Hi, we have a shot at a big order. A firm that builds screw-driven axes for one of the large car makers wants a 750 W AC servo motor for them, about 50,000 a year. Their customer reopens prices every January and they will pass that on to us. So aim for 60 dollars to make, and keep the dear parts of it where we can go on working the cost down.

It has to bolt onto the usual 80 mm servo face: 80 mm square, pilot 70 h7 and 3 high, four 6.6 holes on a 90 circle, M6 cap screws put in from the motor's side. The shaft is 19 h6, 35 mm out of the face with 29.5 usable, a 6 x 6 x 25 key and an M6 thread 20 deep in its end. They have 155 mm behind the face and can carry 3.5 kg. Their 220 V three-phase drive gives 5.1 A all day and 15.3 A in bursts. From that they want 2.39 N m at 3000 rpm, 7.16 N m peak and 5000 rpm at most, with 20-bit position sent back over RS-485. No brake. Their harness stops 200 mm from the motor, with a four-way socket for power and a nine-way one for signals, both 4.14 mm pitch.

A belt may pull 245 N across the middle of the shaft, and 98 N may act along it. It runs in air of 0 to 40 °C, is stored at -10 to 80 °C, gets splashed with coolant (IP65), and nobody will ever grease it. In house we have die casting, moulding, sheet metal, stamping, turning, milling, gear cutting, hardening, grinding, winding, electronics and a clean room. Outside we have good sources for forgings, extrusions, sand castings, sintered parts, rubber, magnets, bearings and plating.

**Design reasoning**

**What the loads come to**

2.39 N m at 3000 rpm is 750 W. The belt's 245 N acts 17.5 mm ahead of the mounting face. With bearing centres 7.5 and 104.5 mm behind the face, the front bearing carries 245 × 122 / 97 = 308 N and the rear one 63 N. Strength is therefore easy. Torque within the length, heat, sealing and cost are the hard parts.

**Getting the torque into 155 mm**

A four-pole distributed winding is the familiar choice. Its coils span a quarter of a 54 mm mean circle, 42 mm, so the end turns stand out about 20 mm at each end. Coils wound on single teeth stand out 7 mm, and the board that joins them ends 9.6 mm behind the stack. With the same clearances at both ends, the distributed winding would bring the body to about 170 mm. I take twelve teeth with one coil each and ten poles.

The rotor is 40.4 mm across in a 41.4 mm bore, with a stack 65 mm long. Rated torque needs a shear of 2.39 / (2π × 0.0202² × 0.065) = 14 kPa, which is moderate. I estimate 1.3 T in the 6.4 mm teeth. Four coils of 27 turns in series then give 108 × 1.3 × 0.0064 × 0.065 × 0.966 × 5 / √2 = 0.199 V s/rad a phase, where 0.966 allows for the coils' spread. At 5.1 A that makes 3 × 0.199 × 5.1 = 3.04 N m before friction and heat. At 100 °C the magnets lose about 80 × 0.12 = 9.6 % of their flux, which leaves 2.75 N m. A 55 mm stack would leave 2.75 × 55 / 65 = 2.33 N m, short of the 2.39 even before friction. At 5000 rpm the winding induces 181 V between lines, within the drive's 220 V.

**Twelve loose teeth**

In a one-piece ring the slots open only 2.2 mm at the bore. A winding needle would barely enter, and its lane would stay empty of copper. So each tooth is a separate stack, wound from outside, with a dovetail tongue that slides lengthwise into the next. All are stamped from 0.5 mm electrical steel, 130 sheets a stack. Sheet of 0.35 mm would lose less at 250 Hz but needs 186 sheets, so the price aim decides for 0.5.

The wire is 0.85 mm and carries 9 A/mm² at rated current. Moulded PBT insulators cap both ends of each tooth. A 0.35 mm polyester film wraps each coil side and folds back over it, so two films lie between phases. The film runs 2.3 mm past the iron. A ring-shaped FR4 board, soldered to 24 pins, makes the series and star connections.

**A rotor for 5000 rpm**

Ten flats on a stamped core carry two rows of neodymium magnets. At 5000 rpm each 6.9 g magnet pulls outward with about 35 N. A 0.2 mm resin-bonded glass wrap holds each row of ten, at 350 / (2π × 0.2 × 32.5) = 8.6 MPa, which is little for glass.

**Shaft and bearings**

The front bearing has to pass over a 19 mm shaft, so its bore is 20: a 6204. The belt load is under 3 % of its rating of about 12.7 kN. Adding 98 N and the washer's 65 N along the shaft makes about 0.5 kN, or (12.7 / 0.5)³ = 16,000 million turns: 91,000 h at 3000 rpm. The rear one is a 6202 that slides in its bore against a wave washer, so the shaft can grow.

The seal carrier clamps the front outer ring on the flange's shoulder. Three M3 screws at 0.3 N m give about 3 × 0.3 / (0.25 × 0.003) = 1.2 kN, against 98 N plus 65 N from the washer. A rearward push is held by the inner ring's press fit: 0.01 mm on 20 mm gives about 26 MPa and about 2 kN of grip.

The shaft is C45. Its weakest section in torsion lies at the keyway. On the 15.5 mm circle left there, less the 6 mm thread, 7.16 N m gives 10 MPa before any notch factor. The belt bends the front bearing's seat with 245 × 0.025 = 6.1 N m, or 8 MPa. Trebled for notches, both stay far below C45's fatigue limits of about 165 and 280 MPa.

**A frame that screws can get past**

The M6 heads are 10 mm across and sit inside the 80 mm square. The long corners are therefore cut back 13.5 mm each way, with a 5.3 mm radius round each screw's axis. The housing wall is 2.5 mm at the flats and 2.2 mm in the corners.

A steel housing of this shape would weigh 0.94 kg against 0.32 kg in aluminium (120 cm³), too large a share of the 3.5 kg allowed. A die-cast tube with 1° of draft would taper 1.8 mm a side over its 100.5 mm, too much for such walls. An extrusion needs no draft and leaves 1 mm a side to bore. Flange, seal carrier and rear shield are short, with many pockets or steps, so at 50,000 a year they are die-cast in A380. The flange's pilot and bearing seat are turned in one clamping.

The housing is shrunk on the stator with 0.048 mm a side. At 100 °C, 0.035 mm of that is lost. At -10 °C the bore is stretched by up to 0.061 / 37.5 = 0.16 %, which would be 112 MPa in an even wall; the thin corners see more.

**Position to one part in a million**

One count is 0.09 µm on the disc's 15 mm track radius. A disc fixed straight to the motor shaft would follow the main bearings' play: some 7 µm sideways reads as 78 counts. The encoder therefore has its own pair of small bearings, set without play. A slotted spring plate, 0.3 mm thick, stops its body from turning but yields to run-out and growth.

The disc has 512 lines, and interpolating each 2048-fold gives 2²⁰ steps. A complete bought encoder would be quicker to launch, but the dearest unit in the motor would then be priced by someone else. We buy disc, mask, lamp, photodiodes and bearings, and make the body, hub, spring plate and board.

**Coolant out, leads held**

O-rings at both housing joints and behind the seal carrier are squeezed 20 %. A flat gasket under the encoder cover goes from 2 to 1.5 mm, and a pad under the power outlet from 1.5 to 1.15 mm. Moulded feet set both gaps.

The harness stops short of the motor, so two 7 mm leads run out to it. A hexagonal ferrule on each jacket is shut in a moulded nylon outlet and takes pull and twist. The four power cores enter abreast through a rubber-lined slot, and the encoder lead keeps a loop inside so the cover can come off. The earth core ends on a lug behind the rear shield.

**Order of assembly and service**

Wind the teeth, close the ring and solder the board. Heat the housing and shrink it on, then solder the power lead while the back is open. Bring in the rotor with flange and front bearing, then add the rear shield, the seal carrier and the key. The finished encoder goes on the stub and is zeroed to the rotor before its screws are tightened. The cover closes the back. In service, four M3 screws free the cover and the encoder can be changed, but a new one must be zeroed again.

**Check against the brief**

- Torque: rated is met by the sum, and to be tested; peak isn't shown yet. Rated has 27 % in hand before friction when cold, and 15 % at 100 °C. Peak is estimated at 8.7 N m with saturation, and at about 7.9 N m hot, 10 % over the target before friction. That is thin for an estimate, so the field at 15.3 A must be calculated before release. A 55 mm stack would reach only 7.9 × 55 / 65 = 6.7 N m hot, so the 65 mm one is worth its extra magnet and copper.
- 5000 rpm: met for the magnets (8.6 MPa in the wrap). The 181 V leaves out the winding's own drop under load, which must still be worked out.
- 20 bits over RS-485: met in resolution; accuracy to be tested.
- Mounting face, shaft, key and thread: met as drawn (80 square, pilot 70 h7 × 3, four 6.6 holes on 90; 19 h6, 35 out, 29.5 usable; key 6 × 6 × 25; M6 × 20). The seal's boss, 33 mm across, stands 1.8 mm ahead of the pilot, so the machine's bore needs room for it, which you have yet to confirm.
- Length: met, 148.3 mm. Mass: about 3.3 kg, which a sample on the scales must confirm.
- 245 N and 98 N: met, by the bearing life, clamping and shaft stresses above.
- Harness: met, with leads of about 260 mm and matching plugs.
- IP65: missed at the plugs, and to be tested on the motor itself. The outlet's two screws pass through the housing wall and rely on thread lock to seal. The plugs are not sealed and must hang clear of the coolant. A wet power plug could give a shock, so both mated pairs need a gasketed box on the machine, which adds to the cost. Its size, its cable glands and its place on the machine have to be worked out with you.
- Air of 0 to 40 °C: to be tested. The encoder board is estimated at 86 to 97 °C at full load, so its chips are 125 °C types. The encoder's other parts are rated for 105 °C, only 8 °C above that estimate. This stays open: a heat calculation has to cover them, and the winding against its film's 130 °C.
- Storage: to be tested at -10 °C, where the shrunk housing's thin corners are loaded most. First their stress has to be compared with the yield of 6063-T6, about 170 MPa; if it is higher, the shrink must be reduced. At 80 °C the loosest bore still grips. Running at 100 °C it would not, and retaining compound then holds the stator.
- No greasing: bearings are filled for life; grease and seal life to be tested.
- 60 dollars: not costed; that needs suppliers' quotes and our own process times. The extruded housing, 0.5 mm sheet, catalogue bearings and our own encoder serve it.

The model below has no box for the plugs. That holds up its release, for the safety of whoever works at the machine.

design.py (build123d, millimetres) builds the pieces and their assembly, and ends with product, the parts list, where each made piece names the folder of its shop programs. Its other words: bodies: what moves as one, the first standing still; joins: how the copies of a body hold; joints: a tree, each at 0 in the pose drawn; loose: taken away before the rest moves; cables: drawn only; order: each copy with the way it comes from, and how far; show: about six seconds of the product at work; stands: false if it is held, hung or bolted down; mounted: what a wall, door or bench holds; in_place: wound, tied or threaded where it sits; yearly: how many are made in a year; spec: the ratings, loads, sizes and flows of such a product; drives: what moves each axis; tools: tool points with their payload; tolerances: datums, sizes and fits that matter, by piece. Part 1 of 3:

FILE: design.py
"""AC servo motor: 750 W, 220 V, 80 mm frame, 19 mm keyed shaft, 20-bit encoder, no brake.

The motor's own frame has Z along the shaft, rearward from the mounting face, and Y toward the outlets.
Names that end in _Z are stations along it. Turned profiles are lists of (r, z) or (r, z, corner radius).
"""
import functools
import math

from build123d import *


def polar(r, angle):
    return r * math.cos(math.radians(angle)), r * math.sin(math.radians(angle))


def turned_by(points, angle):
    c, s = polar(1, angle)
    return [(x * c - y * s, x * s + y * c, *rest) for x, y, *rest in points]


def pattern(r, first, count):
    return [polar(r, first + 360 / count * k) for k in range(count)]


# ---- Frame and mounting face (80 mm servo flange: pilot 70 h7, four holes on a 90 circle)
FRAME = 80
HALF = FRAME / 2
BODY_LENGTH = 148.3
SHOULDER = 26.5  # half the width of a side between its corner reliefs
RELIEF_R = 5.3
SHOULDER_R = 1.5
FLANGE_T = 8
FLANGE_CORNER_R = 7
PILOT_R = 35
PILOT_H = 3
PILOT_UNDERCUT = 0.25  # lets the face seat round a bore with a sharp edge
MOUNT_HOLE_D, MOUNT_CHAMFER = 6.6, 0.4
MOUNT_HOLES = pattern(45, 45, 4)
SCREW_CIRCLE_R = 42
TIE_ANGLE = 58.5
TIE_HOLES = pattern(SCREW_CIRCLE_R, TIE_ANGLE, 4)
COVER_HOLES = pattern(SCREW_CIRCLE_R, 90 - TIE_ANGLE, 4)
SHOULDER_CORES = pattern(39.5, 20, 4) + pattern(39.5, -20, 4)
TIE_NOTCH_R = 3.9
TIE_SEAT_Z = 4.5
TIE_THREAD = 10
RECESS_R = 32.3
BOSS_R = 25.3
BOSS_Z = -2.7
CARRIER_HOLES = pattern(28.8, 90, 3)
CARRIER_SEAT_Z = 0.5
RECESS_Z = 4.5  # the floor behind the seal carrier
CARRIER_THREAD, CARRIER_DRILLED = 6.8, 7.9  # blind M3


def body_corners(inset=0):
    side, shoulder = HALF - inset, SHOULDER - inset
    corner = [(side, shoulder, SHOULDER_R - inset), (shoulder, shoulder, RELIEF_R + inset), (shoulder, side, SHOULDER_R - inset)]
    return [p for k in range(4) for p in turned_by(corner, 90 * k)]


BODY = body_corners()

# ---- Stations
HOUSING_Z = 9
SHIELD_Z = 109.5
SHIELD_T = 5
HOUSING_LENGTH = SHIELD_Z - HOUSING_Z
GASKET_T, GASKET_FITTED = 2, 1.5  # 50 Shore A
PAD_T, PAD_FITTED = 1.5, 1.15
COVER_Z = SHIELD_Z + SHIELD_T + GASKET_FITTED
COVER_LENGTH = BODY_LENGTH - COVER_Z

# ---- Die castings
STOCK = 0.5  # left on faces that are machined
DRAFT_OUT = 2
DRAFT_IN = 3
CAST_R = 0.6  # floors of pockets
NOSE_R = 0.4  # turned inside corners
SPIGOT_H = 5.3
SPIGOT_PLAY = 0.035  # a side
CORD = 1.5  # O-rings
GLAND_DEPTH, GLAND_W, GLAND_FROM = 1.2, 2.15, 1.5
PORT_D = 4.5  # ports in the housing's free shoulders
CLEAR = {2: 2.4, 2.5: 2.9, 3: 3.4, 4: 4.5}  # clearance holes, ISO 273
PITCH = {2: 0.4, 2.5: 0.45, 3: 0.5, 4: 0.7, 6: 1}

# ---- Bearings (bore, outside, width) and shaft seal
FRONT_BEARING = (20, 47, 14)  # 6204
REAR_BEARING = (15, 35, 11)  # 6202
ENCODER_BEARING = (12, 21, 5)  # 6801
FRONT_BEARING_Z = 0.5
REAR_BEARING_Z = 99
COLLAR_Z = FRONT_BEARING_Z + FRONT_BEARING[2]
CARRIER_GAP = 0.25  # the seal carrier clamps the front bearing's outer ring, and stays this far off the floor
CARRIER_BACK_Z = RECESS_Z - CARRIER_GAP
CARRIER_CORD, CARRIER_GLAND_DEPTH, CARRIER_GLAND_W = 2, 1.6, 2.7
CARRIER_PLAY = 0.03  # a side
BOND = 0.012  # a side, for retaining compound on bearing rings
FLANGE_HUB_R, FLANGE_HUB_Z, FLANGE_LIP_R = 26.4, 17, 20.5
WAVE_Z = REAR_BEARING_Z + REAR_BEARING[2]
WAVE_GAP, WAVE_DRAWN_IN = 1.2, 0.4  # both wave washers
WAVE_RADII, WAVE_T = (14, 17), 0.4
SMALL_WAVE_RADII, SMALL_WAVE_T = (8.7, 10.2), 0.25
SPACER_D = 14.5  # between the inner rings of the encoder's bearings
SEAL = (20, 30, 4)
SEAL_BOSS_Z = -4.8  # behind the shaft's shoulder, clear of the user's hub
SEAL_Z = SEAL_BOSS_Z + 0.8  # its open side, which faces outward
SEAL_BOSS_R = 16.4

# ---- Shaft (19 h6, key DIN 6885 6 x 6 x 25, end thread M6 x 20)
SHAFT_D = 19
TIP_Z = -35
SHOULDER_Z = TIP_Z + 29.5  # the user's hub stops here
SEAL_TRACK_D = 19.9  # the front bearing passes over it without touching
KEY_W, KEY_LENGTH, KEYWAY_DEPTH = 6, 25, 3.5
KEYWAY_W, KEYWAY_LIMITS = KEY_W - 0.035, (-0.042, -0.012)  # 6 P9, milled near its low limit to be tight on any key of 6 h9
TIP_THREAD, TIP_DRILLED = 20, 24
BEARING_GRIP = 0.01  # seats near m5, for bearings of C3 clearance
COLLAR_D, CORE_SEAT_D, CORE_GRIP, NECK_D = 26, 22, 0.04, 12
STUB_D, STUB_Z, STUB_THREAD, STUB_DRILLED = 8, 118.5, 11, 14

# ---- Stator and rotor: 12 teeth, 10 poles
TEETH, POLES = 12, 10
STACK_Z, STACK, SHEET = 25.5, 65, 0.5
TOOTH_HALF_ANGLE = 180 / TEETH
TOOTH_ANGLES = [TOOTH_HALF_ANGLE * (2 * k + 1) for k in range(TEETH)]  # a slot lies under the lead's way in
SHEETS = round(STACK / SHEET)
STACK_END_Z = STACK_Z + STACK
STATOR_R, STATOR_BORE_R = 37.5, 20.7
SHRINK_GRIP = 0.048
FRONT_BORE_R, EXTRUDED_BORE_R = 37, 36.5
TOOTH_HALF, SHOE_HALF, SHOE_X, NECK_X, YOKE_X = 3.2, 4.3, 21.4, 22.7, 31.7
TONGUE_R, TONGUE_AT, TONGUE_OUT = 0.9, 35.2, 0.5  # its centre stands beyond the joint, so that it locks like a dovetail
PEGS, PEG_D, PEG_H, PEG_GRIP = [(34.4, -3), (34.4, 3)], 1.8, 2.5, 0.08
LINER_T, LINER_BEND_R = 0.35, 0.15
LINER_LAP = 2.3  # over the insulators at both ends: with the film's edge, over 2.5 of creepage
LINER_X, LINER_LIP_Y = NECK_X + 0.2, 5.7  # its leg across the slot's mouth
FLAP_GAP, FLAP_END_X = 0.03, 22.4  # its flap lies this far off the middle of the slot
SADDLE_R, LIP_T = 1.3, 1.5
SADDLE_H = LINER_LAP + SADDLE_R
LIP_X = LINER_X - LIP_T / 2
COIL_TO = 31.3
LAYER_TURNS = (8, 8, 7, 4)
WIRE_D, WIRE_PITCH = 0.85, 0.92
LAYER_PITCH = WIRE_PITCH * math.cos(math.radians(30))  # each layer lies in the grooves of the last
INSULATOR_H, PIN_BOSS_H, PIN_DEPTH = 8, 5.4, 3.5
PIN_D, PIN_LENGTH, PIN_SEAT_D = 1, 8.5, 1.05  # the plain shank is free in its moulded hole
PIN_KNURL_D, PIN_KNURL_FROM, PIN_KNURL_TO = 1.14, 0.6, 2.6  # from the pin's foot
PINS = [(33.2, -2.8), (33.2, 2.8)]
RING_BOARD_Z = STACK_END_Z + INSULATOR_H
RING_BOARD_R, RING_BOARD_BORE_R, BOARD_T = 35.5, 22.5, 1.6
PIN_HOLE_D, PHASE_HOLE_D = 1.3, 1.4
PHASE_PADS = {phase: polar(24.8, angle) for phase, angle in zip("UVW", (60, 90, 120))}  # over 3 clear of the shield's hub
PHASE_PAD_D, LEAD_POST_H = 2.4, 3.4
CORE_FLAT, NIB_X = 16.7, 17.5
CORE_HOLE_R, CORE_HOLE_D = 14.2, 3
CORE_HOLES, INTERLOCKS = pattern(CORE_HOLE_R, 18, 5), pattern(CORE_HOLE_R, 54, 5)
INTERLOCK_D, INTERLOCK_H, INTERLOCK_GRIP = 2, 0.25, 0.02
MAGNET_W, MAGNET_T, MAGNET_EDGE, MAGNET_CROWN, MAGNET_ROWS = 9.5, 3.3, 2.1, 8, 2
WRAP_T = 0.2

# ---- Rear shield
SHIELD_FLOOR, SHIELD_RIBS = 2, -2  # from the housing joint
COVER_PILOT_R = 35.3
MOUNT_BOSS_H = 3
SPRING_HOLES = pattern(26.5, 90, 2)
EARTH_AT, EARTH_WASHER_T = polar(27, -20), 0.4  # on a third boss behind the shield
EARTH_HOLE, EARTH_HOLE_D = polar(28.5, 30), 4.5  # the earth core's way through the shield

# ---- Encoder; heights from the front of its body
SPRING_Z = SHIELD_Z + SHIELD_T + MOUNT_BOSS_H
SPRING_T, SPRING_BORE_R = 0.3, 7.5
BEAM_W, BEAM_SPANS, BEAM_PADS, BEAM_CLEAR = 0.8, (32, 29), (2.6, 3.4), 1  # spans and pad radii: at the encoder, at the shield
ENCODER_Z = SPRING_Z + SPRING_T
ENCODER_R, ENCODER_H = 22, 18
ENCODER_FLOOR, ENCODER_SEAT = 1, 2.2
SPACER_SEAT = ENCODER_SEAT + ENCODER_BEARING[2]
ENCODER_DECK = SPACER_SEAT + WAVE_GAP + ENCODER_BEARING[2]
POSTS, POST_THREAD, POST_DRILLED = pattern(19.5, 0, 2), 5.5, 6.8
TRACK_R, LAMP_ANGLE, LAMP_SEAT, LAMP_HOLE_D = 15, 225, 7.5, 4.8
LAMP_CHANNEL_W, LAMP_CHANNEL_H = 3.6, 3
LAMP_AT = polar(TRACK_R, LAMP_ANGLE)
DISC_R, DISC_BORE_R, DISC_T, DISC_SEAT = 17, 6, 1, 15
DISC_FLOAT, DISC_ROOM = 0.2, 0.6  # a side: on the hub, for centring its tracks, and in the body
HUB_FROM, HUB_WEB, HUB_SCREW_SEAT, HUB_TO = 1.2, 10.5, 13, 16.8
STUB_END_Z = ENCODER_Z + HUB_WEB
SENSOR_W, SENSOR_T, MASK_W, MASK_T = 5, 1.2, 3, 0.5
ENCODER_BOARD_Z = ENCODER_Z + ENCODER_H
ENCODER_BOARD_HOLE_D = 8
SOCKET_Y, SOCKET_MOUTH = 17.8, 7.5
LAMP_PADS, LAMP_PAD_HOLE_D = [polar(18, 243), polar(18, 252)], 0.8

# ---- Cover and outlets
COVER_WALL, COVER_DRAFT, COVER_NOTCH, COVER_NOTCH_R = 3, 1, 6, 3.3
SKIRT_T, SKIRT_ROOM = 0.8, 0.3  # the cover's skirt round the gasket
COVER_CORE_D, COLUMN_R = 5.2, 6.5
LEAD_D = 7
LEAD_GRIP, GROMMET_GRIP = 0.2, 0.15  # a side: into the jacket, and of the outlets into the grommets
POWER_OUTLET_Z, POWER_SCREW_Z, POWER_SCREW_X = 95.5, 97, 8.5
POWER_OUTLET = (24, 26, 12.5 - PAD_FITTED)  # width, length, height
POWER_SEAT, POWER_LEAD_H, ARCH_R, OUTLET_WALL = 8.5 - PAD_FITTED, 6 - PAD_FITTED, 4.6, 2
POWER_ROOF = POWER_LEAD_H + 4.85
FERRULE_AF, FERRULE_LENGTH, FERRULE_GRIP = 8.2, 4, 0.35  # crimped on each jacket, so deep a side
FERRULE_Y, BULKHEAD_T = 1, 2  # in the power outlet
WIRE_SLOT_Z, WIRE_SLOT, WIRE_SLOT_EDGE, BUSH_WALL = 101.9, (11, 4.4), 0.3, 0.8  # four cores abreast, ahead of the shield's spigot
ENCODER_OUTLET_Z, LAND_Y = 140, 39.4
ENCODER_OUTLET = (22, 15, 9)
ENCODER_SCREWS, ENCODER_SCREW_SEAT = [(-8, 4.2), (8, 4.2)], 4.2
PILOT_DEPTH = 6
RING_R, RING_T, RING_ROOM_R = 5.4, 3.7, 6.3  # the encoder lead's grommet as made, and its pocket
RING_FITTED = ENCODER_OUTLET[2] - OUTLET_WALL - FERRULE_LENGTH

# ---- Shaft cap
CAP_Z = -5.8  # the back of its collar
CAP_TIP_Z = -37
CAP_R, CAP_COLLAR_R, CAP_SKIRT, RIDGE_R, RIDGE_W = 10.3, 17.5, 2.3, 17.1, 7.95
CAP_WALL = 0.95  # the shaft stretches its closed end by 0.3

# ---- Plugs (4.14 mm pitch latching housings) and the encoder plug's clamp
PLUG_PITCH = 4.14
CLAMP_W, CLAMP_LENGTH, CLAMP_NECK, CLAMP_HEAD = 20, 20, 6, 9
CLAMP_RAMP = (8, 14)
CLAMP_SCREWS, CLAMP_SEAT = [(-6.2, 4), (6.2, 4)], 4
CLAMP_MOUTH, CLAMP_MOUTH_DEPTH = 8.8, 1
CLAMP_GROOVES, CLAMP_GROOVE = [14.9, 15.9, 16.9], (16, 0.5, 0.3)  # length, width, depth
SLEEVE_LENGTH, SLEEVE_T = 5, 0.4  # over the end of the power lead's jacket
PLUG_IN_CLAMP = 17


def relieved(r, z, depth=0.2):
    """The grinding relief where a seat of radius r runs back to a shoulder at z."""
    return [(r, z - 2.5), (r - depth, z - 1.5), (r - depth, z, NOSE_R)]


def relieved_behind(r, z):
    return [(r - 0.2, z, NOSE_R), (r - 0.2, z + 1.5), (r, z + 2.5)]


def lead_in(r, z, way):
    """A 15 degree chamfer for a pressed or sealed part, at the end z of a seat that runs on toward way."""
    return [(r - 0.3, z), (r, z + way * 1.1)][::way]


FRONT_SEAT_R = (FRONT_BEARING[0] + BEARING_GRIP) / 2
REAR_SEAT_R = (REAR_BEARING[0] + BEARING_GRIP) / 2
CORE_SEAT_R = (CORE_SEAT_D + CORE_GRIP) / 2
STUB_R = (STUB_D - 0.01) / 2  # g5 in the hub's H6
TRACK_END_Z = FRONT_BEARING_Z - 0.5
SHOULDER_RELIEF = relieved(SHAFT_D / 2, SHOULDER_Z, NOSE_R)
SEAL_LEAD_IN = [(SEAL_TRACK_D / 2 - 0.1, SHOULDER_Z), (SEAL_TRACK_D / 2, SHOULDER_Z + 0.3)]
SHAFT_FRONT = [(SHAFT_D / 2 - 0.5, TIP_Z), (SHAFT_D / 2, TIP_Z + 0.5), *SHOULDER_RELIEF, *SEAL_LEAD_IN, (SEAL_TRACK_D / 2, TRACK_END_Z), (FRONT_SEAT_R, FRONT_BEARING_Z),
               *relieved(FRONT_SEAT_R, COLLAR_Z), (COLLAR_D / 2 - 0.3, COLLAR_Z), (COLLAR_D / 2, COLLAR_Z + 0.3)]
SHAFT_REAR = [(COLLAR_D / 2, STACK_Z - 0.3), (COLLAR_D / 2 - 0.3, STACK_Z), (CORE_SEAT_R, STACK_Z),
              *lead_in(CORE_SEAT_R, STACK_END_Z + 1.5, -1), (10, STACK_END_Z + 1.5, NOSE_R), (10, REAR_BEARING_Z - 0.3), (9.7, REAR_BEARING_Z),
              *relieved_behind(REAR_SEAT_R, REAR_BEARING_Z), *lead_in(REAR_SEAT_R, WAVE_Z + 0.5, -1), (NECK_D / 2, WAVE_Z + 0.5, NOSE_R),
              (NECK_D / 2, STUB_Z - 0.3), (NECK_D / 2 - 0.3, STUB_Z), *relieved_behind(STUB_R, STUB_Z), (STUB_R, STUB_END_Z - 0.5), (STUB_R - 0.5, STUB_END_Z)]


def spigot(bore_r, z, way):
    """From the joint face at z out to the end of a spigot that enters a bore; the O-ring's groove is cut after."""
    r = bore_r - SPIGOT_PLAY
    return [(r, z, NOSE_R), (r, z + way * (SPIGOT_H - 0.5)), (r - 0.5, z + way * SPIGOT_H)]


def gland(bore_r, z, way):
    a, b = z + way * GLAND_FROM, z + way * (GLAND_FROM + GLAND_W)
    return [(bore_r - GLAND_DEPTH, a), (bore_r + 1, a), (bore_r + 1, b), (bore_r - GLAND_DEPTH, b)]


FLANGE_END_Z = HOUSING_Z + SPIGOT_H
FLANGE_PILOT = [(PILOT_R - 0.4, -PILOT_H), (PILOT_R, 0.4 - PILOT_H), (PILOT_R, -0.9), (PILOT_R - PILOT_UNDERCUT, -0.35), (PILOT_R - PILOT_UNDERCUT, 0, 0.2)]
FLANGE_SEAT_R = FRONT_BEARING[1] / 2 + BOND
FLANGE_BORE = [(RECESS_R + 0.3, -PILOT_H), (RECESS_R, 0.3 - PILOT_H), (RECESS_R, RECESS_Z, NOSE_R), (FLANGE_SEAT_R + 0.3, RECESS_Z),
               (FLANGE_SEAT_R, RECESS_Z + 0.5), (FLANGE_SEAT_R, COLLAR_Z, NOSE_R), (FLANGE_LIP_R - 0.8, COLLAR_Z)]
CARRIER_R = RECESS_R - CARRIER_PLAY
CARRIER_GLAND_R, CARRIER_GLAND_Z = FRONT_BEARING[1] / 2 + CARRIER_GLAND_W, RECESS_Z - CARRIER_GLAND_DEPTH
CARRIER_RIM = [(CARRIER_R - 0.5, CARRIER_BACK_Z), (CARRIER_R, CARRIER_BACK_Z - 0.5), (CARRIER_R, CARRIER_SEAT_Z - 0.3)]
CARRIER_BORE = [(CARRIER_GLAND_R + 0.2, CARRIER_BACK_Z), (CARRIER_GLAND_R, CARRIER_BACK_Z - 0.2), (CARRIER_GLAND_R, CARRIER_GLAND_Z, NOSE_R),
                (FRONT_BEARING[1] / 2 + 0.15, CARRIER_GLAND_Z), (FRONT_BEARING[1] / 2 + 0.15, FRONT_BEARING_Z, NOSE_R),
                (20, FRONT_BEARING_Z), (20, SEAL_Z + SEAL[2], NOSE_R), (SEAL[1] / 2 + 0.3, SEAL_Z + SEAL[2]), (SEAL[1] / 2, SEAL_Z + SEAL[2] - 0.6),
                (SEAL[1] / 2, SEAL_Z, NOSE_R), (13, SEAL_Z), (13, SEAL_BOSS_Z - 1)]
HOUSING_STEP = STACK_Z - HOUSING_Z
HOUSING_BORE = [(STATOR_R + 0.5, HOUSING_LENGTH), (STATOR_R, HOUSING_LENGTH - 1.2), (STATOR_R, HOUSING_STEP, 0.2), (FRONT_BORE_R, HOUSING_STEP),
                (FRONT_BORE_R, 1.2), (FRONT_BORE_R + 0.5, 0)]
SHIELD_HUB_END = REAR_BEARING_Z - SHIELD_Z - 0.5
SHIELD_SHOULDER = WAVE_Z + WAVE_GAP - SHIELD_Z
REAR_BORE_R = REAR_BEARING[1] / 2 + 0.005  # the outer ring slides
SHIELD_BEARING_SEAT = [(REAR_BORE_R + 0.5, SHIELD_HUB_END), (REAR_BORE_R, SHIELD_HUB_END + 0.8), (REAR_BORE_R, SHIELD_SHOULDER, NOSE_R),
                       (NECK_D / 2 + 0.4, SHIELD_SHOULDER), (NECK_D / 2 + 0.4, SHIELD_T + 1)]
SHIELD_PILOT = [(COVER_PILOT_R - 0.5, SHIELD_T + MOUNT_BOSS_H), (COVER_PILOT_R, SHIELD_T + MOUNT_BOSS_H - 0.5), (COVER_PILOT_R, SHIELD_T, 0.2)]
ENCODER_BORE_R = ENCODER_BEARING[1] / 2 + BOND
ENCODER_BORE = [(DISC_R + DISC_ROOM, ENCODER_H), (DISC_R + DISC_ROOM, ENCODER_DECK, 0.2), (ENCODER_BORE_R + 0.4, ENCODER_DECK), (ENCODER_BORE_R, ENCODER_DECK - 0.6),
                (ENCODER_BORE_R, ENCODER_SEAT, 0.2), (8, ENCODER_SEAT)]
HUB_SEAT_R, HUB_PILOT_R = ENCODER_BEARING[0] / 2 - BOND, DISC_BORE_R - DISC_FLOAT
HUB_OUTSIDE = [(HUB_SEAT_R - 0.3, HUB_FROM), (HUB_SEAT_R, HUB_FROM + 0.8), (HUB_SEAT_R, ENCODER_DECK, 0.2), (7.2, ENCODER_DECK),
               (7.2, ENCODER_DECK + 0.6, 0.2), (10, ENCODER_DECK + 0.6), (10, DISC_SEAT), (HUB_PILOT_R, DISC_SEAT, 0.2), (HUB_PILOT_R, HUB_TO - 0.3),
               (HUB_PILOT_R - 0.3, HUB_TO)]
HUB_INSIDE = [(STUB_D / 2 + 0.4, HUB_FROM), (STUB_D / 2, HUB_FROM + 0.4), (STUB_D / 2, HUB_WEB, 0.2), (CLEAR[4] / 2, HUB_WEB)]
HUB_COUNTERBORE_D = 7.6


# ---------------------------------------------------------------- sketches

def outline(points, plane=Plane.XY):
    """A closed outline through (x, y) or (x, y, corner radius)."""
    if sum(a[0] * b[1] - b[0] * a[1] for a, b in zip(points, points[1:] + points[:1])) < 0:
        points = points[::-1]
    with BuildSketch() as sketch:
        Polygon(*[p[:2] for p in points], align=None)
        for x, y, *radius in points:
            if radius:
                fillet(sketch.vertices().sort_by_distance((x, y, 0))[0], radius[0])
    return plane * sketch.sketch


def rectangle(width, length, r, x=0, y=0):
    return [(x + i * width / 2, y + j * length / 2, r) for i, j in ((-1, -1), (1, -1), (1, 1), (-1, 1))]


def section(points):
    """Half a section through the axis, to be revolved."""
    return outline(points, Plane.XZ)


def level(z):
    return Plane.XY.offset(z)


def tapped(d, thread, drilled, z=0, way=1):
    """The section of a blind tapped hole on the axis, with the drill's point."""
    r = (d - PITCH[d]) / 2
    return section([(a, z + way * b) for a, b in [(0, 0), (d / 2, 0), (d / 2, thread), (r, thread), (r, drilled), (0, drilled + 0.6 * r)]])


def notches(holes, r, z, into_relief=False, reach=46):
    """A notch round each of four screws, open to the nearest side and, if asked, to the corner relief."""
    x, y = holes[0]
    swap = x > y
    a, b = sorted((x, y))
    with BuildSketch() as one:
        with Locations((a, b)):
            Circle(r)
            Rectangle(2 * r, reach - b, align=(Align.CENTER, Align.MIN))
            if into_relief:
                with Locations((0, -r)):
                    Rectangle(9, reach - b + r, align=Align.MIN)
        if swap:
            mirror(about=Plane((0, 0, 0), z_dir=(1, -1, 0)), mode=Mode.REPLACE)
    with BuildSketch(level(z)) as four:
        with PolarLocations(0, 4):
            add(one.sketch)
    return four.sketch


def pockets(inner, outer, ribs, z, corner, bosses=()):
    """The pockets between a hub and a rim; ribs are (angle, width), bosses (place, radius)."""
    with BuildSketch(level(z)) as sketch:
        Circle(outer)
        Circle(inner, mode=Mode.SUBTRACT)
        for angle, width in ribs:
            Rectangle(outer + 1, width, rotation=angle, align=(Align.MIN, Align.CENTER), mode=Mode.SUBTRACT)
        for place, r in bosses:
            with Locations(place):
                Circle(r, mode=Mode.SUBTRACT)
        fillet(sketch.vertices(), corner)
    return sketch.sketch


def drafted(sketch, height, angle, end_r=0):
    """A level sketch extruded up (or down, by a negative height), narrowing by the draft angle as it goes; end_r rounds its far edges."""
    toward = (0, 0, math.copysign(1, height))
    solids = []
    for face in sketch.faces():
        with BuildPart() as part:
            extrude(face, abs(height), toward)
            draft(part.faces().filter_by(Axis.Z, reverse=True), Plane(face.center(), z_dir=toward), angle)
            if end_r:
                fillet(part.faces().sort_by(Axis((0, 0, 0), toward))[-1].edges(), end_r)
        solids.append(part.part)
    return solids


UP, DOWN = (0, 0, 1), (0, 0, -1)
ON_FLOOR = (Align.CENTER, Align.CENTER, Align.MIN)
HANGING = (Align.CENTER, Align.CENTER, Align.MAX)


# ---------------------------------------------------------------- frame

@functools.cache
def flange_casting():
    """The front flange as it leaves the die, which parts at the back of the plate."""
    front, floor, end, shoulder = -PILOT_H - STOCK, RECESS_Z - STOCK, FLANGE_END_Z, COLLAR_Z - STOCK
    bore = FRONT_BEARING[1] / 2 - 0.25
    with BuildPart() as part:
        add(drafted(outline(rectangle(FRAME, FRAME, FLANGE_CORNER_R), level(FLANGE_T)), -FLANGE_T - STOCK, DRAFT_OUT))
        extrude(outline(BODY, level(FLANGE_T)), HOUSING_Z + STOCK - FLANGE_T)
        # Pilot and spigot
        revolve(section([(0, front), (PILOT_R + 0.3, front), (PILOT_R + 0.55, 0), (0, 0)]))
        revolve(section([(0, HOUSING_Z), (FRONT_BORE_R + 0.6, HOUSING_Z), (FRONT_BORE_R + 0.3, end), (0, end)]))
        # Bearing hub with its shoulder; cored recess and seat
        revolve(section([(0, end), (FLANGE_HUB_R, end), (FLANGE_HUB_R - 0.15, FLANGE_HUB_Z, 1), (0, FLANGE_HUB_Z)]))
        revolve(section([(0, front), (RECESS_R - 0.25, front), (RECESS_R - 0.75, floor, 0.8), (bore, floor), (bore - 0.55, shoulder, 0.8), (FLANGE_LIP_R, shoulder),
                         (FLANGE_LIP_R - 0.2, FLANGE_HUB_Z), (0, FLANGE_HUB_Z)]), mode=Mode.SUBTRACT)
        # Pockets between three screw ribs and three plain ones
        ribs = [(90 + 60 * k, 2.4 if k % 2 else 5.6) for k in range(6)]
        add(drafted(pockets(FLANGE_HUB_R, 33.4, ribs, end, 1.5), RECESS_Z + 2 - end, DRAFT_IN + 1, CAST_R), mode=Mode.SUBTRACT)
        for holes, r in ((COVER_HOLES, 2.6), (SHOULDER_CORES, 1.6)):
            with Locations([(x, y, 2.5) for x, y in holes]):
                Cone(r - 0.5, r, HOUSING_Z + STOCK - 2.5, align=ON_FLOOR, mode=Mode.SUBTRACT)
        # Notches for the tie screws, and cores for the drilled holes
        add(drafted(notches(TIE_HOLES, TIE_NOTCH_R + 0.15, -STOCK), TIE_SEAT_Z + STOCK, DRAFT_IN + 1.5), mode=Mode.SUBTRACT)
        with Locations([(x, y, TIE_SEAT_Z) for x, y in TIE_HOLES]):
            Cone(1.6, 2.05, HOUSING_Z + STOCK - TIE_SEAT_Z, align=ON_FLOOR, mode=Mode.SUBTRACT)
        with Locations([(x, y, -STOCK) for x, y in MOUNT_HOLES]):
            Cone(3.05, 2.5, FLANGE_T + STOCK, align=ON_FLOOR, mode=Mode.SUBTRACT)
    return part.part


def make_front_flange():
    with BuildPart() as part:
        add(flange_casting())
        # Turned from behind: joint face, and the spigot with its groove
        revolve(section([(60, HOUSING_Z), *spigot(FRONT_BORE_R, HOUSING_Z, 1), (60, FLANGE_END_Z)]), mode=Mode.SUBTRACT)
        revolve(section(gland(FRONT_BORE_R, HOUSING_Z, 1)), mode=Mode.SUBTRACT)
        # Turned from the front in one clamping: mounting face, pilot, recess and bearing seat
        revolve(section([(60, -5), (60, 0), *FLANGE_PILOT[::-1], *FLANGE_BORE, (0, COLLAR_Z), (0, -5)]), mode=Mode.SUBTRACT)
        with Locations(MOUNT_HOLES):
            Cylinder(MOUNT_HOLE_D / 2, FLANGE_T, align=ON_FLOOR, mode=Mode.SUBTRACT)
            Cone(MOUNT_HOLE_D / 2 + MOUNT_CHAMFER, MOUNT_HOLE_D / 2, MOUNT_CHAMFER, align=ON_FLOOR, mode=Mode.SUBTRACT)
        with Locations(TIE_HOLES):
            Cylinder(CLEAR[4] / 2, HOUSING_Z, align=ON_FLOOR, mode=Mode.SUBTRACT)
        thread = revolve(tapped(3, CARRIER_THREAD, CARRIER_DRILLED, RECESS_Z), mode=Mode.PRIVATE)
        with Locations(CARRIER_HOLES):
            add(thread, mode=Mode.SUBTRACT)
    return part.part


@functools.cache
def carrier_casting():
    """The seal carrier as it leaves the die, which parts at its back."""
    back, step = CARRIER_BACK_Z + STOCK, SEAL_Z + SEAL[2]
    front = [(12.4, SEAL_BOSS_Z), (SEAL_BOSS_R, SEAL_BOSS_Z, 0.4), (SEAL_BOSS_R + 0.2, BOSS_Z, 0.8), (BOSS_R - 0.2, BOSS_Z, 1.2), (BOSS_R, CARRIER_SEAT_Z, 0.7),
             (RECESS_R + 0.3, CARRIER_SEAT_Z), (RECESS_R + 0.5, back)]
    cored = [(CARRIER_GLAND_R - 0.3, back), (CARRIER_GLAND_R - 0.4, CARRIER_GLAND_Z + STOCK, 0.5), (23.3, CARRIER_GLAND_Z + STOCK),
             (23.1, FRONT_BEARING_Z + STOCK, 0.8), (19.7, FRONT_BEARING_Z + STOCK), (19.55, step), (14.75, step), (14.4, SEAL_Z + STOCK, 0.8),
             (12.6, SEAL_Z + STOCK)]
    with BuildPart() as part:
        revolve(section(front + cored))
    return part.part


def make_seal_carrier():
    """Lies in the pilot's recess on an O-ring and carries the shaft seal. Its screws, at 0.3 N m, clamp the front bearing on the flange's shoulder with 1.2 kN."""
    with BuildPart() as part:
        add(carrier_casting())
        revolve(section([(0, SEAL_BOSS_Z - 1), *CARRIER_BORE[::-1], *CARRIER_RIM, (35, 0), (35, 6), (0, 6)]), mode=Mode.SUBTRACT)
        with Locations(CARRIER_HOLES):
            Cylinder(CLEAR[3] / 2, CARRIER_BACK_Z, align=ON_FLOOR, mode=Mode.SUBTRACT)
    return part.part


def make_housing():
    with BuildPart() as part:
        # The extrusion, with four screw ports and four that even out its shoulders
        with BuildSketch():
            add(outline(BODY))
            Circle(EXTRUDED_BORE_R, mode=Mode.SUBTRACT)
            with Locations(TIE_HOLES):
                Circle((4 - PITCH[4]) / 2, mode=Mode.SUBTRACT)
            with Locations(COVER_HOLES):
                Circle(PORT_D / 2, mode=Mode.SUBTRACT)
        extrude(amount=HOUSING_LENGTH)
        revolve(section([(0, HOUSING_LENGTH), *HOUSING_BORE, (0, 0)]), mode=Mode.SUBTRACT)
        with Locations([(x, y, z) for x, y in TIE_HOLES for z in (0, HOUSING_LENGTH - TIE_THREAD)]):
            Cylinder(2, TIE_THREAD, align=ON_FLOOR, mode=Mode.SUBTRACT)
        # Way for the wires and two M2.5 threads under the power outlet
        with BuildSketch(Plane.XZ.offset(-HALF)):
            with Locations((0, WIRE_SLOT_Z - HOUSING_Z)):
                SlotOverall(*WIRE_SLOT)
            with Locations([(x, POWER_SCREW_Z - HOUSING_Z) for x in (-POWER_SCREW_X, POWER_SCREW_X)]):
                Circle(2.5 / 2)
        extrude(amount=6, mode=Mode.SUBTRACT)
        top = part.faces().sort_by(Axis.Y)[-1]
        chamfer(top.inner_wires().sort_by(SortBy.LENGTH)[-1].edges(), WIRE_SLOT_EDGE)
    return part.part


@functools.cache
def shield_casting():
    """The rear shield as it leaves the die, which parts at the face toward the housing."""
    front, back, top = -SPIGOT_H - STOCK, SHIELD_T + STOCK, SHIELD_T + MOUNT_BOSS_H + STOCK
    hub_end, bore = SHIELD_HUB_END - STOCK, REAR_BORE_R - 0.25
    with BuildPart() as part:
        add(drafted(outline(BODY, level(-STOCK)), back + STOCK, DRAFT_OUT))
        revolve(section([(0, front), (STATOR_R + 0.3, front), (STATOR_R + 0.6, 0), (0, 0)]))
        # The dish between spigot and bearing hub, and six ribs in it
        revolve(section([(0, front), (34.2, front), (33.9, SHIELD_RIBS), (0, SHIELD_RIBS)]), mode=Mode.SUBTRACT)
        revolve(section([(0, hub_end), (20.1, hub_end), (20.6, SHIELD_RIBS), (0, SHIELD_RIBS)]))
        ribs = [(60 * k, 2) for k in range(6)]
        add(drafted(pockets(20.6, 33.9, ribs, SHIELD_RIBS, 1.5), SHIELD_FLOOR - SHIELD_RIBS, DRAFT_IN + 1, CAST_R), mode=Mode.SUBTRACT)
        # Pilot ring of the cover, two bosses for the encoder's spring mount and one for the earth lug
        revolve(section([(0, SHIELD_T), (COVER_PILOT_R + 0.55, SHIELD_T), (COVER_PILOT_R + 0.3, top), (0, top)]))
        revolve(section([(0, SHIELD_T), (32.8, SHIELD_T, 0.8), (33.2, top), (0, top)]), mode=Mode.SUBTRACT)
        with Locations([(x, y, SHIELD_T) for x, y in (*SPRING_HOLES, EARTH_AT)]):
            Cone(3.7, 3.3, top - SHIELD_T, align=ON_FLOOR)
        revolve(section([(0, hub_end), (bore, hub_end), (bore - 0.6, SHIELD_SHOULDER - STOCK, 0.8), (6, SHIELD_SHOULDER - STOCK), (5.6, SHIELD_T), (0, SHIELD_T)]),
                mode=Mode.SUBTRACT)
        with Locations([(x, y, -STOCK) for x, y in TIE_HOLES]):
            Cone(1.55, 2.05, back + STOCK, align=ON_FLOOR, mode=Mode.SUBTRACT)
    return part.part


def make_rear_shield():
    top = SHIELD_T + MOUNT_BOSS_H
    with BuildPart() as part:
        add(shield_casting())
        # Turned from the front: joint face, spigot with its groove, bearing seat
        revolve(section([(60, 0), *spigot(STATOR_R, 0, -1), (30, -SPIGOT_H), (30, -7), (60, -7)]), mode=Mode.SUBTRACT)
        revolve(section(gland(STATOR_R, 0, -1)), mode=Mode.SUBTRACT)
        revolve(section([(22, SHIELD_HUB_END - 1), (22, SHIELD_HUB_END), *SHIELD_BEARING_SEAT, (0, SHIELD_T + 1), (0, SHIELD_HUB_END - 1)]), mode=Mode.SUBTRACT)
        # Turned from behind: gasket face, pilot, tops of the bosses
        revolve(section([(20, top), *SHIELD_PILOT, (60, SHIELD_T), (60, top + 1), (20, top + 1)]), mode=Mode.SUBTRACT)
        with Locations(TIE_HOLES):
            Cylinder(CLEAR[4] / 2, 20, mode=Mode.SUBTRACT)
        with Locations(*COVER_HOLES, *SPRING_HOLES, EARTH_AT):
            Cylinder(3 / 2, 20, mode=Mode.SUBTRACT)  # M3
        with Locations(EARTH_HOLE):
            Cylinder(EARTH_HOLE_D / 2, 20, mode=Mode.SUBTRACT)
    return part.part


# ---------------------------------------------------------------- rotor

def centre_r(d):
    """The mouth of the 60 degree centre in a tapped end."""
    return d / 2 + 0.35


def make_shaft():
    with BuildPart() as part:
        revolve(section([(0, TIP_Z), *SHAFT_FRONT, *SHAFT_REAR, (0, STUB_END_Z)]))
        for d, thread, drilled, z, way in ((6, TIP_THREAD, TIP_DRILLED, TIP_Z, 1), (4, STUB_THREAD, STUB_DRILLED, STUB_END_Z, -1)):
            revolve(tapped(d, thread, drilled, z, way), mode=Mode.SUBTRACT)
            revolve(section([(0, z), (centre_r(d), z), (0, z + way * centre_r(d) * math.sqrt(3))]), mode=Mode.SUBTRACT)
        with BuildSketch(Plane.XZ.offset(KEYWAY_DEPTH - SHAFT_D / 2)):
            with Locations((0, TIP_Z)):
                SlotOverall(2 * KEY_LENGTH, KEYWAY_W, rotation=90)
        extrude(amount=-KEY_W, mode=Mode.SUBTRACT)
    return part.part


def make_key():
    with BuildPart() as part:
        with BuildSketch():
            SlotOverall(2 * KEY_LENGTH, KEY_W, rotation=90)
            split(bisect_by=Plane.XZ)
        extrude(amount=KEY_W)
    return part.part


def rotor_outline():
    """Ten flats for the magnets, with a nib between each two."""
    side = MAGNET_W / 2 + 0.1
    flat = [(NIB_X, -side, 0.25), (CORE_FLAT, -side), (CORE_FLAT, side), (NIB_X, side, 0.25)]
    return [p for k in range(POLES) for p in turned_by(flat, 360 / POLES * k)]


def make_rotor_lamination():
    """Five half-sheared pegs lock each sheet into the pits of the next, and keep the flats in line."""
    with BuildPart() as part:
        with BuildSketch():
            add(outline(rotor_outline()))
            Circle(CORE_SEAT_D / 2, mode=Mode.SUBTRACT)
            with Locations(CORE_HOLES):
                Circle(CORE_HOLE_D / 2, mode=Mode.SUBTRACT)
        extrude(amount=SHEET)
        with Locations(INTERLOCKS):
            Cylinder((INTERLOCK_D + INTERLOCK_GRIP) / 2, SHEET + INTERLOCK_H, align=ON_FLOOR)
            Cylinder(INTERLOCK_D / 2, INTERLOCK_H, align=ON_FLOOR, mode=Mode.SUBTRACT)
    return part.part


def make_rotor_magnet():
    """A loaf: its crown follows the air gap, its edges fall away against cogging."""
    (x, y), side = polar(CORE_FLAT + MAGNET_T, MAGNET_CROWN), MAGNET_W / 2
    with BuildPart() as part:
        with BuildSketch():
            with BuildLine():
                Polyline((x - CORE_FLAT, y), (MAGNET_EDGE, side), (0, side), (0, -side), (MAGNET_EDGE, -side), (x - CORE_FLAT, -y))
                ThreePointArc((x - CORE_FLAT, -y), (MAGNET_T, 0), (x - CORE_FLAT, y))
            make_face()
        extrude(amount=STACK / MAGNET_ROWS, dir=UP)
    return part.part


def make_magnet_wrap():
    r = CORE_FLAT + MAGNET_T
    with BuildPart() as part:
        revolve(section([(r, 0), (r + WRAP_T, 0), (r + WRAP_T, STACK), (r, STACK)]))
    return part.part


def cap_sketch(inset, z):
    with BuildSketch(level(z)) as sketch:
        Circle(CAP_R - inset)
        Rectangle(RIDGE_W - 2 * inset, RIDGE_R - inset, align=(Align.CENTER, Align.MIN))
        fillet(sketch.vertices().group_by(Axis.Y)[-1], 1.2 - inset)
    return sketch.sketch


def cap_room():
    """For shaft and key, and under the skirt for the seal's boss."""
    depth = CAP_Z - CAP_TIP_Z - 1.2
    with BuildPart() as part:
        add(drafted(cap_sketch(CAP_WALL, -depth), depth, -0.5))
        Cone(CAP_COLLAR_R - 0.8, CAP_COLLAR_R - 0.7, CAP_SKIRT, align=ON_FLOOR)
    return part.part


def make_shaft_cap():
    length, collar = CAP_Z - CAP_TIP_Z, 0.8
    with BuildPart() as part:
        add(drafted(cap_sketch(0, -length), length, -0.5))
        fillet(part.faces().sort_by(Axis.Z)[0].edges(), 0.5)
        revolve(section([(0, CAP_SKIRT), (CAP_COLLAR_R, CAP_SKIRT), (CAP_COLLAR_R - 0.08, -collar - 0.3, 0.2), (CAP_COLLAR_R - 0.9, -collar - 0.3, 0.2),
                         (CAP_COLLAR_R - 1.2, -collar), (CAP_R + 0.5, -collar, 1.5), (CAP_R, -collar - 3), (0, -collar - 3)]))
        add(cap_room(), mode=Mode.SUBTRACT)
    return part.part


# ---------------------------------------------------------------- stator

def make_stator_lamination():
    """One tooth with its share of the yoke; the tongue at one end slides lengthwise into the next one's groove, and holds the ring closed."""
    half = TOOTH_HALF_ANGLE
    yoke_half = YOKE_X * math.tan(math.radians(half))
    side = [(STATOR_BORE_R - 2, SHOE_HALF), (SHOE_X, SHOE_HALF, 0.3), (NECK_X, TOOTH_HALF, 0.5), (YOKE_X, TOOTH_HALF, 0.5), (YOKE_X, yoke_half), polar(40, half)]
    with BuildPart() as part:
        with BuildSketch():
            add(outline([(x, -y, *r) for x, y, *r in side] + side[::-1]))
            Circle(STATOR_R + SHRINK_GRIP, mode=Mode.INTERSECT)
            Circle(STATOR_BORE_R, mode=Mode.SUBTRACT)
            with Locations(turned_by([(TONGUE_AT, TONGUE_OUT)], half)):
                Circle(TONGUE_R)
            with Locations(turned_by([(TONGUE_AT, TONGUE_OUT)], -half)):
                Circle(TONGUE_R + 0.02, mode=Mode.SUBTRACT)
            with Locations(PEGS):
                Circle(PEG_D / 2, mode=Mode.SUBTRACT)
        extrude(amount=SHEET)
    return part.part


def make_tooth_insulator():
    with BuildPart() as part:
        # Saddle over the end of the tooth, and the plate on the yoke
        saddle = [(-TOOTH_HALF, 0), (TOOTH_HALF, 0), (TOOTH_HALF, SADDLE_H, SADDLE_R), (-TOOTH_HALF, SADDLE_H, SADDLE_R)]
        extrude(outline(saddle, Plane.YZ.offset(LIP_X)), YOKE_X + 0.5 - LIP_X)
        add(drafted(outline([(YOKE_X + 0.5, -7.2), (35.6, -7.2, 0.4), (36.8, 0, 20), (35.6, 7.2, 0.4), (YOKE_X + 0.5, 7.2)]), 1.4, 1))
        # Walls that keep the coil in; the liners spring in between them
        add(drafted(outline(rectangle(LIP_T, 10.6, 0.4, LIP_X)), 6, 1))
        add(drafted(outline(rectangle(1.6, 15.8, 0.4, YOKE_X + 0.8)), INSULATOR_H, 1))
        # A boss for each terminal pin, and a notch over it for the wire's end
        with Locations(PINS):
            Cone(1.45, 1.35, PIN_BOSS_H, align=ON_FLOOR)
        with BuildSketch(level(PIN_BOSS_H)):
            with Locations(PINS):
                Rectangle(6, 3)
        extrude(amount=INSULATOR_H, taper=-2, mode=Mode.SUBTRACT)
        with Locations([(x, y, PIN_BOSS_H) for x, y in PINS]):
            Cylinder(PIN_SEAT_D / 2, PIN_DEPTH, align=HANGING, mode=Mode.SUBTRACT)
        # Two tight pegs hold it on the stack and keep it from swivelling
        with Locations(PEGS):
            Cylinder((PEG_D + PEG_GRIP) / 2, PEG_H, align=HANGING)
        chamfer(part.edges().group_by(Axis.Z)[0], 0.3)
    return part.part


def flap_at(x, off):
    """The point at x that lies off the middle of the slot by so much."""
    half = math.radians(TOOTH_HALF_ANGLE)
    return x, x * math.tan(half) - off / math.cos(half)


LINER = [(LINER_X, LINER_LIP_Y), (LINER_X, TOOTH_HALF), (YOKE_X, TOOTH_HALF), flap_at(YOKE_X, FLAP_GAP), flap_at(FLAP_END_X, FLAP_GAP)]


def make_slot_liner():
    """A sleeve round one side of a coil: across the slot's mouth, along tooth and yoke, and back over the coil.
    The flap stands open for winding and is then folded down, so that two films lie between the phases."""
    t, r = LINER_T, LINER_BEND_R
    lip, *corners, end = LINER
    across = polar(t, TOOTH_HALF_ANGLE - 90)
    inside = [(end[0] + across[0], end[1] + across[1]), (*flap_at(YOKE_X - t, FLAP_GAP + t), r), (YOKE_X - t, TOOTH_HALF + t, r),
              (LINER_X + t, TOOTH_HALF + t, r), (LINER_X + t, LINER_LIP_Y)]
    with BuildPart() as part:
        extrude(outline([lip, *[(*p, r + t) for p in corners], end, *inside]), STACK / 2 + LINER_LAP, both=True)
    return part.part


def make_stator_coil():
    """Four layers round saddles and liners, every other one half a turn further in; both ends are wrapped on their pins."""
    inside = TOOTH_HALF + LINER_T  # the turns are drawn as one block
    with BuildPart() as part:
        for layer, turns in enumerate(LAYER_TURNS):
            depth = WIRE_PITCH + layer * LAYER_PITCH
            with BuildSketch(Plane.YZ.offset(COIL_TO)):
                RectangleRounded(2 * (inside + depth), STACK + 2 * (SADDLE_H + depth), SADDLE_R + depth)
                RectangleRounded(2 * inside, STACK + 2 * SADDLE_H, SADDLE_R, mode=Mode.SUBTRACT)
            extrude(amount=-(turns + layer % 2 / 2) * WIRE_PITCH)
        with BuildSketch(level(STACK / 2 + PIN_BOSS_H)):
            with Locations(PINS):
                Circle(PIN_D / 2 + WIRE_D)
                Rectangle(3.5, WIRE_D, align=(Align.MAX, Align.CENTER))
                Circle(PIN_D / 2, mode=Mode.SUBTRACT)
        extrude(amount=WIRE_D)
    return part.part


def make_terminal_pin():
    """It stands on the floor of its hole, held by a straight knurl, and the connection board lies on its collar."""
    with BuildPart() as part:
        Cylinder(PIN_D / 2, PIN_LENGTH, align=ON_FLOOR)
        chamfer(part.edges().filter_by(GeomType.CIRCLE), 0.2)
        # The knurl is drawn as a plain band over its crests
        revolve(section([(0, PIN_KNURL_FROM), (PIN_D / 2, PIN_KNURL_FROM), (PIN_KNURL_D / 2, PIN_KNURL_FROM + 0.3), (PIN_KNURL_D / 2, PIN_KNURL_TO), (0, PIN_KNURL_TO)]))
        with Locations((0, 0, PIN_DEPTH + INSULATOR_H - PIN_BOSS_H)):
            Cylinder(0.9, 0.5, align=HANGING)
    return part.part


def make_lead_post():
    """A turret terminal on the back of the connection board: a phase core is hooked round its neck and soldered in plain view."""
    shank, collar, neck, head = PHASE_HOLE_D / 2 - 0.05, PHASE_PAD_D / 2, 0.6, 1
    with BuildPart() as part:
        revolve(section([(0, -BOARD_T - 0.6), (shank, -BOARD_T - 0.6), (shank, 0), (collar, 0), (collar, 0.6), (neck, 0.6), (neck, LEAD_POST_H - 0.5),
                         (head, LEAD_POST_H - 0.5), (head, LEAD_POST_H), (0, LEAD_POST_H)]))
    return part.part


def pin_places():
    """Both pins of each coil, tooth by tooth."""
    return [turned_by(PINS, angle) for angle in TOOTH_ANGLES]


def make_connection_board():
    with BuildPart() as part:
        with BuildSketch():
            Circle(RING_BOARD_R)
            Circle(RING_BOARD_BORE_R, mode=Mode.SUBTRACT)
            with Locations([p for pair in pin_places() for p in pair]):
                Circle(PIN_HOLE_D / 2, mode=Mode.SUBTRACT)
            with Locations(*PHASE_PADS.values()):
                Circle(PHASE_HOLE_D / 2, mode=Mode.SUBTRACT)
        extrude(amount=BOARD_T)
    return part.part


# ---------------------------------------------------------------- encoder

def lamp_room():
    """The lamp's pocket in the front of the encoder's body, and the channel that takes its wires out to the side."""
    with BuildPart() as part:
        with Locations((*LAMP_AT, ENCODER_FLOOR)):
            Cone(3.25, 2.9, LAMP_SEAT - ENCODER_FLOOR, align=ON_FLOOR)
        channel = turned_by(rectangle(10, LAMP_CHANNEL_W, 0.5, TRACK_R + 5), LAMP_ANGLE)
        add(drafted(outline(channel, level(ENCODER_FLOOR)), LAMP_CHANNEL_H, DRAFT_IN + 3))
    return part.part

@functools.cache
def encoder_casting():
    """The encoder's body as it leaves the die, which parts at the rim."""
    rim, deck, floor = ENCODER_H + STOCK, ENCODER_DECK + STOCK, ENCODER_FLOOR
    bore = ENCODER_BEARING[1] / 2 - 0.25
    with BuildPart() as part:
        revolve(section([(0, floor), (ENCODER_R - 0.45, floor, 0.6), (ENCODER_R, rim), (0, rim)]))
        with Locations([(x, y, floor) for x, y in POSTS]):
            Cone(1.8, 1.95, floor + STOCK, align=HANGING)
        # Room for the disc, between the two posts
        with BuildSketch(level(rim), mode=Mode.PRIVATE) as room:
            Circle(ENCODER_R - 1.8)
            with Locations([(x + math.copysign(2, x), y) for x, y in POSTS]):
                SlotCenterToCenter(4.8, 3.8, mode=Mode.SUBTRACT)
            fillet([v for v in room.vertices() if math.hypot(v.X, v.Y) > ENCODER_R - 1.81], 0.7)
        add(drafted(room.sketch, deck - rim, DRAFT_IN + 1.5), mode=Mode.SUBTRACT)
        # Pockets round the bearing hub, with ribs to the posts and to the lamp
        ribs = [(0, 1.6), (180, 1.6), (LAMP_ANGLE, 8.4), (90, 1.6), (300, 1.6)]
        add(drafted(pockets(12.6, 19.6, ribs, deck, 1.3, [(post, 2.6) for post in POSTS]), 3.2 - deck, DRAFT_IN, CAST_R), mode=Mode.SUBTRACT)
        revolve(section([(0, floor), (8.8, floor), (9, ENCODER_SEAT + STOCK), (bore - 0.55, ENCODER_SEAT + STOCK, 0.5), (bore, deck), (0, deck)]), mode=Mode.SUBTRACT)
        add(lamp_room(), mode=Mode.SUBTRACT)
    return part.part


def make_encoder_body():
    with BuildPart() as part:
        add(encoder_casting())
        revolve(section([(30, ENCODER_H + 1), (30, ENCODER_H), *ENCODER_BORE, (8, ENCODER_H + 1)]), mode=Mode.SUBTRACT)
        Cylinder(30, 1, align=HANGING, mode=Mode.SUBTRACT)
        holes = [revolve(tapped(2, POST_THREAD, POST_DRILLED, z, way), mode=Mode.PRIVATE) for z, way in ((0, 1), (ENCODER_H, -1))]
        with Locations(POSTS):
            add(holes, mode=Mode.SUBTRACT)
        with Locations(LAMP_AT):
            Cylinder(LAMP_HOLE_D / 2, ENCODER_H - 2, align=ON_FLOOR, mode=Mode.SUBTRACT)
    return part.part


def make_encoder_hub():
    counterbore = [(HUB_COUNTERBORE_D / 2, HUB_TO), (HUB_COUNTERBORE_D / 2, HUB_SCREW_SEAT), (CLEAR[4] / 2, HUB_SCREW_SEAT)]
    with BuildPart() as part:
        revolve(section([*HUB_OUTSIDE, *counterbore, *HUB_INSIDE[::-1]]))
    return part.part


def make_spring_mount():
    """A plate on two pairs of thin beams. One pair carries the encoder and gives along X, the other stands on the shield and gives along Y.
    Torque loads all of them lengthwise, so it is stiff in turning and follows the shaft's run-out and growth."""
    x, y = POSTS[0][0], SPRING_HOLES[0][1]
    side, end = x + BEAM_W / 2, y + BEAM_W / 2
    slots = [pad + BEAM_CLEAR - BEAM_W / 2 for pad in BEAM_PADS]
    quarter = [(side, end - 4, 2), (side - 3, end, 2)]
    with BuildPart() as part:
        with BuildSketch() as plate:
            add(outline([(i * a, j * b, r) for i, j in ((1, 1), (-1, 1), (-1, -1), (1, -1)) for a, b, r in quarter[::i * j]]))
            with GridLocations(2 * x - BEAM_W - slots[0], 0, 2, 1):
                RectangleRounded(slots[0], BEAM_SPANS[0], 1, mode=Mode.SUBTRACT)
            with GridLocations(0, 2 * y - BEAM_W - slots[1], 1, 2):
                RectangleRounded(BEAM_SPANS[1], slots[1], 1, mode=Mode.SUBTRACT)
            # A pad in the middle of each beam, blended into it
            for places, pad in zip((POSTS, SPRING_HOLES), BEAM_PADS):
                with Locations(places):
                    Circle(pad)
                fillet([v for v in plate.vertices() for a, b in places if math.hypot(v.X - a, v.Y - b) < pad + 0.01 and min(abs(v.X - a), abs(v.Y - b)) > 0.1], 0.8)
            Circle(SPRING_BORE_R, mode=Mode.SUBTRACT)
            with Locations(POSTS):
                Circle(CLEAR[2] / 2, mode=Mode.SUBTRACT)
            with Locations(SPRING_HOLES):
                Circle(CLEAR[3] / 2, mode=Mode.SUBTRACT)
        extrude(amount=SPRING_T)
    return part.part


def make_bearing_spacer():
    """Picked in steps of 0.05, so that the disc runs 0.3 from the mask."""
    with BuildPart() as part:
        Cylinder(SPACER_D / 2, WAVE_GAP, align=ON_FLOOR)
        Hole(ENCODER_BEARING[0] / 2 + 0.03)
    return part.part


def make_code_disc():
    with BuildPart() as part:
        revolve(section([(DISC_BORE_R + 0.2, 0), (DISC_R, 0), (DISC_R, DISC_T), (DISC_BORE_R, DISC_T), (DISC_BORE_R, 0.2)]))
    return part.part


def make_encoder_lamp():  # TO-46 can with a collimating lens; its flange ends at z = 0
    with BuildPart() as part:
        revolve(section([(0, -0.3), (2.7, -0.3), (2.7, 0), (2.35, 0), (2.35, 4.4), (2.15, 4.4), (2.15, 6, 1.5), (0, 6)]))
        with GridLocations(2.5, 0, 2, 1):
            Cylinder(0.225, 3, align=HANGING)
    return part.part


def make_photodiode_array():
    with BuildPart() as part:
        Box(SENSOR_W, SENSOR_W, SENSOR_T, align=HANGING)
    return part.part


def make_slit_mask():
    with BuildPart() as part:
        Box(MASK_W, MASK_W, MASK_T, align=HANGING)
    return part.part


def make_encoder_board():
    with BuildPart() as part:
        with BuildSketch():
            Circle(ENCODER_R)
            Circle(ENCODER_BOARD_HOLE_D / 2, mode=Mode.SUBTRACT)
            with Locations(POSTS):
                Circle(2.2 / 2, mode=Mode.SUBTRACT)
            with Locations(LAMP_PADS):
                Circle(LAMP_PAD_HOLE_D / 2, mode=Mode.SUBTRACT)
        extrude(amount=BOARD_T)
    return part.part


def make_board_socket():  # JST GH, five ways, side entry
    with BuildPart() as part:
        with Locations((0, 0.42)):
            Box(9.5, 4.05, 4.25, align=ON_FLOOR)
        with Locations((0, 1.2, 0.6)):
            Box(SOCKET_MOUTH, 4, 3, align=ON_FLOOR, mode=Mode.SUBTRACT)
    return part.part


def make_board_plug():  # JST GH, five ways
    with BuildPart() as part:
        with Locations((0, 2.05, 0.6)):
            Box(SOCKET_MOUTH + 0.02, 5.7, 3, align=ON_FLOOR)
        with Locations((0, 4.1, 3.6)):
            Box(3, 1.6, 1.1, align=ON_FLOOR)
    return part.part


# ---------------------------------------------------------------- cover and outlets

def cover_skin():
    with BuildPart() as part:
        add(drafted(outline(BODY), COVER_LENGTH, COVER_DRAFT))
        fillet(part.faces().sort_by(Axis.Z)[-1].edges(), 0.6)
    return part.part


def cover_room():
    """What the core forms inside the cover, between the eight screw columns."""
    inside = HALF - COVER_WALL
    with BuildPart() as part:
        with BuildSketch(mode=Mode.PRIVATE) as room:
            Circle(inside - 0.3)
            Rectangle(2 * inside, 2 * SHOULDER - 10)
            Rectangle(2 * SHOULDER - 10, 2 * inside)
            with Locations(*TIE_HOLES, *COVER_HOLES):
                Circle(COLUMN_R, mode=Mode.SUBTRACT)
            fillet(room.vertices(), 1.2)
        add(drafted(room.sketch, COVER_LENGTH - COVER_WALL, COVER_DRAFT))
        # Two ribs take the outlet's screws
        for x, _ in ENCODER_SCREWS:
            add(drafted(outline(rectangle(4.6, 8, 1, x, inside - 1.5), level(COVER_LENGTH - COVER_WALL)), -12.8, 0.7), mode=Mode.SUBTRACT)
        with Locations(COVER_HOLES):
            Cone(COVER_CORE_D / 2, COVER_CORE_D / 2 - 0.35, COVER_LENGTH - COVER_NOTCH - 3, align=ON_FLOOR)
        with Locations(TIE_HOLES):
            Cone(COVER_CORE_D / 2 + 0.2, COVER_CORE_D / 2 - 0.2, COVER_LENGTH - COVER_WALL, align=ON_FLOOR)
    return part.part


def cover_tie_pockets():
    with BuildPart() as part:
        add(drafted(notches(TIE_HOLES, TIE_NOTCH_R + 0.1, 0, True), 4.8 - GASKET_FITTED, DRAFT_IN))
    return part.part


def cover_land():
    """The flat for the encoder outlet, with the lead's hole and two pilot holes: a slide forms them."""
    width, length, _ = ENCODER_OUTLET
    with BuildPart() as part:
        with Locations(Location((0, LAND_Y, ENCODER_OUTLET_Z - COVER_Z), (-90, 0, 0))):
            with Locations((0, -2)):
                Box(width + 1, length + 5, 25, align=ON_FLOOR)
            Cone(LEAD_D / 2 + 0.1, LEAD_D / 2 + 0.25, COVER_WALL + 0.5, align=HANGING)
            with Locations(ENCODER_SCREWS):
                Cone(0.85, 0.92, PILOT_DEPTH, align=HANGING)
    return part.part
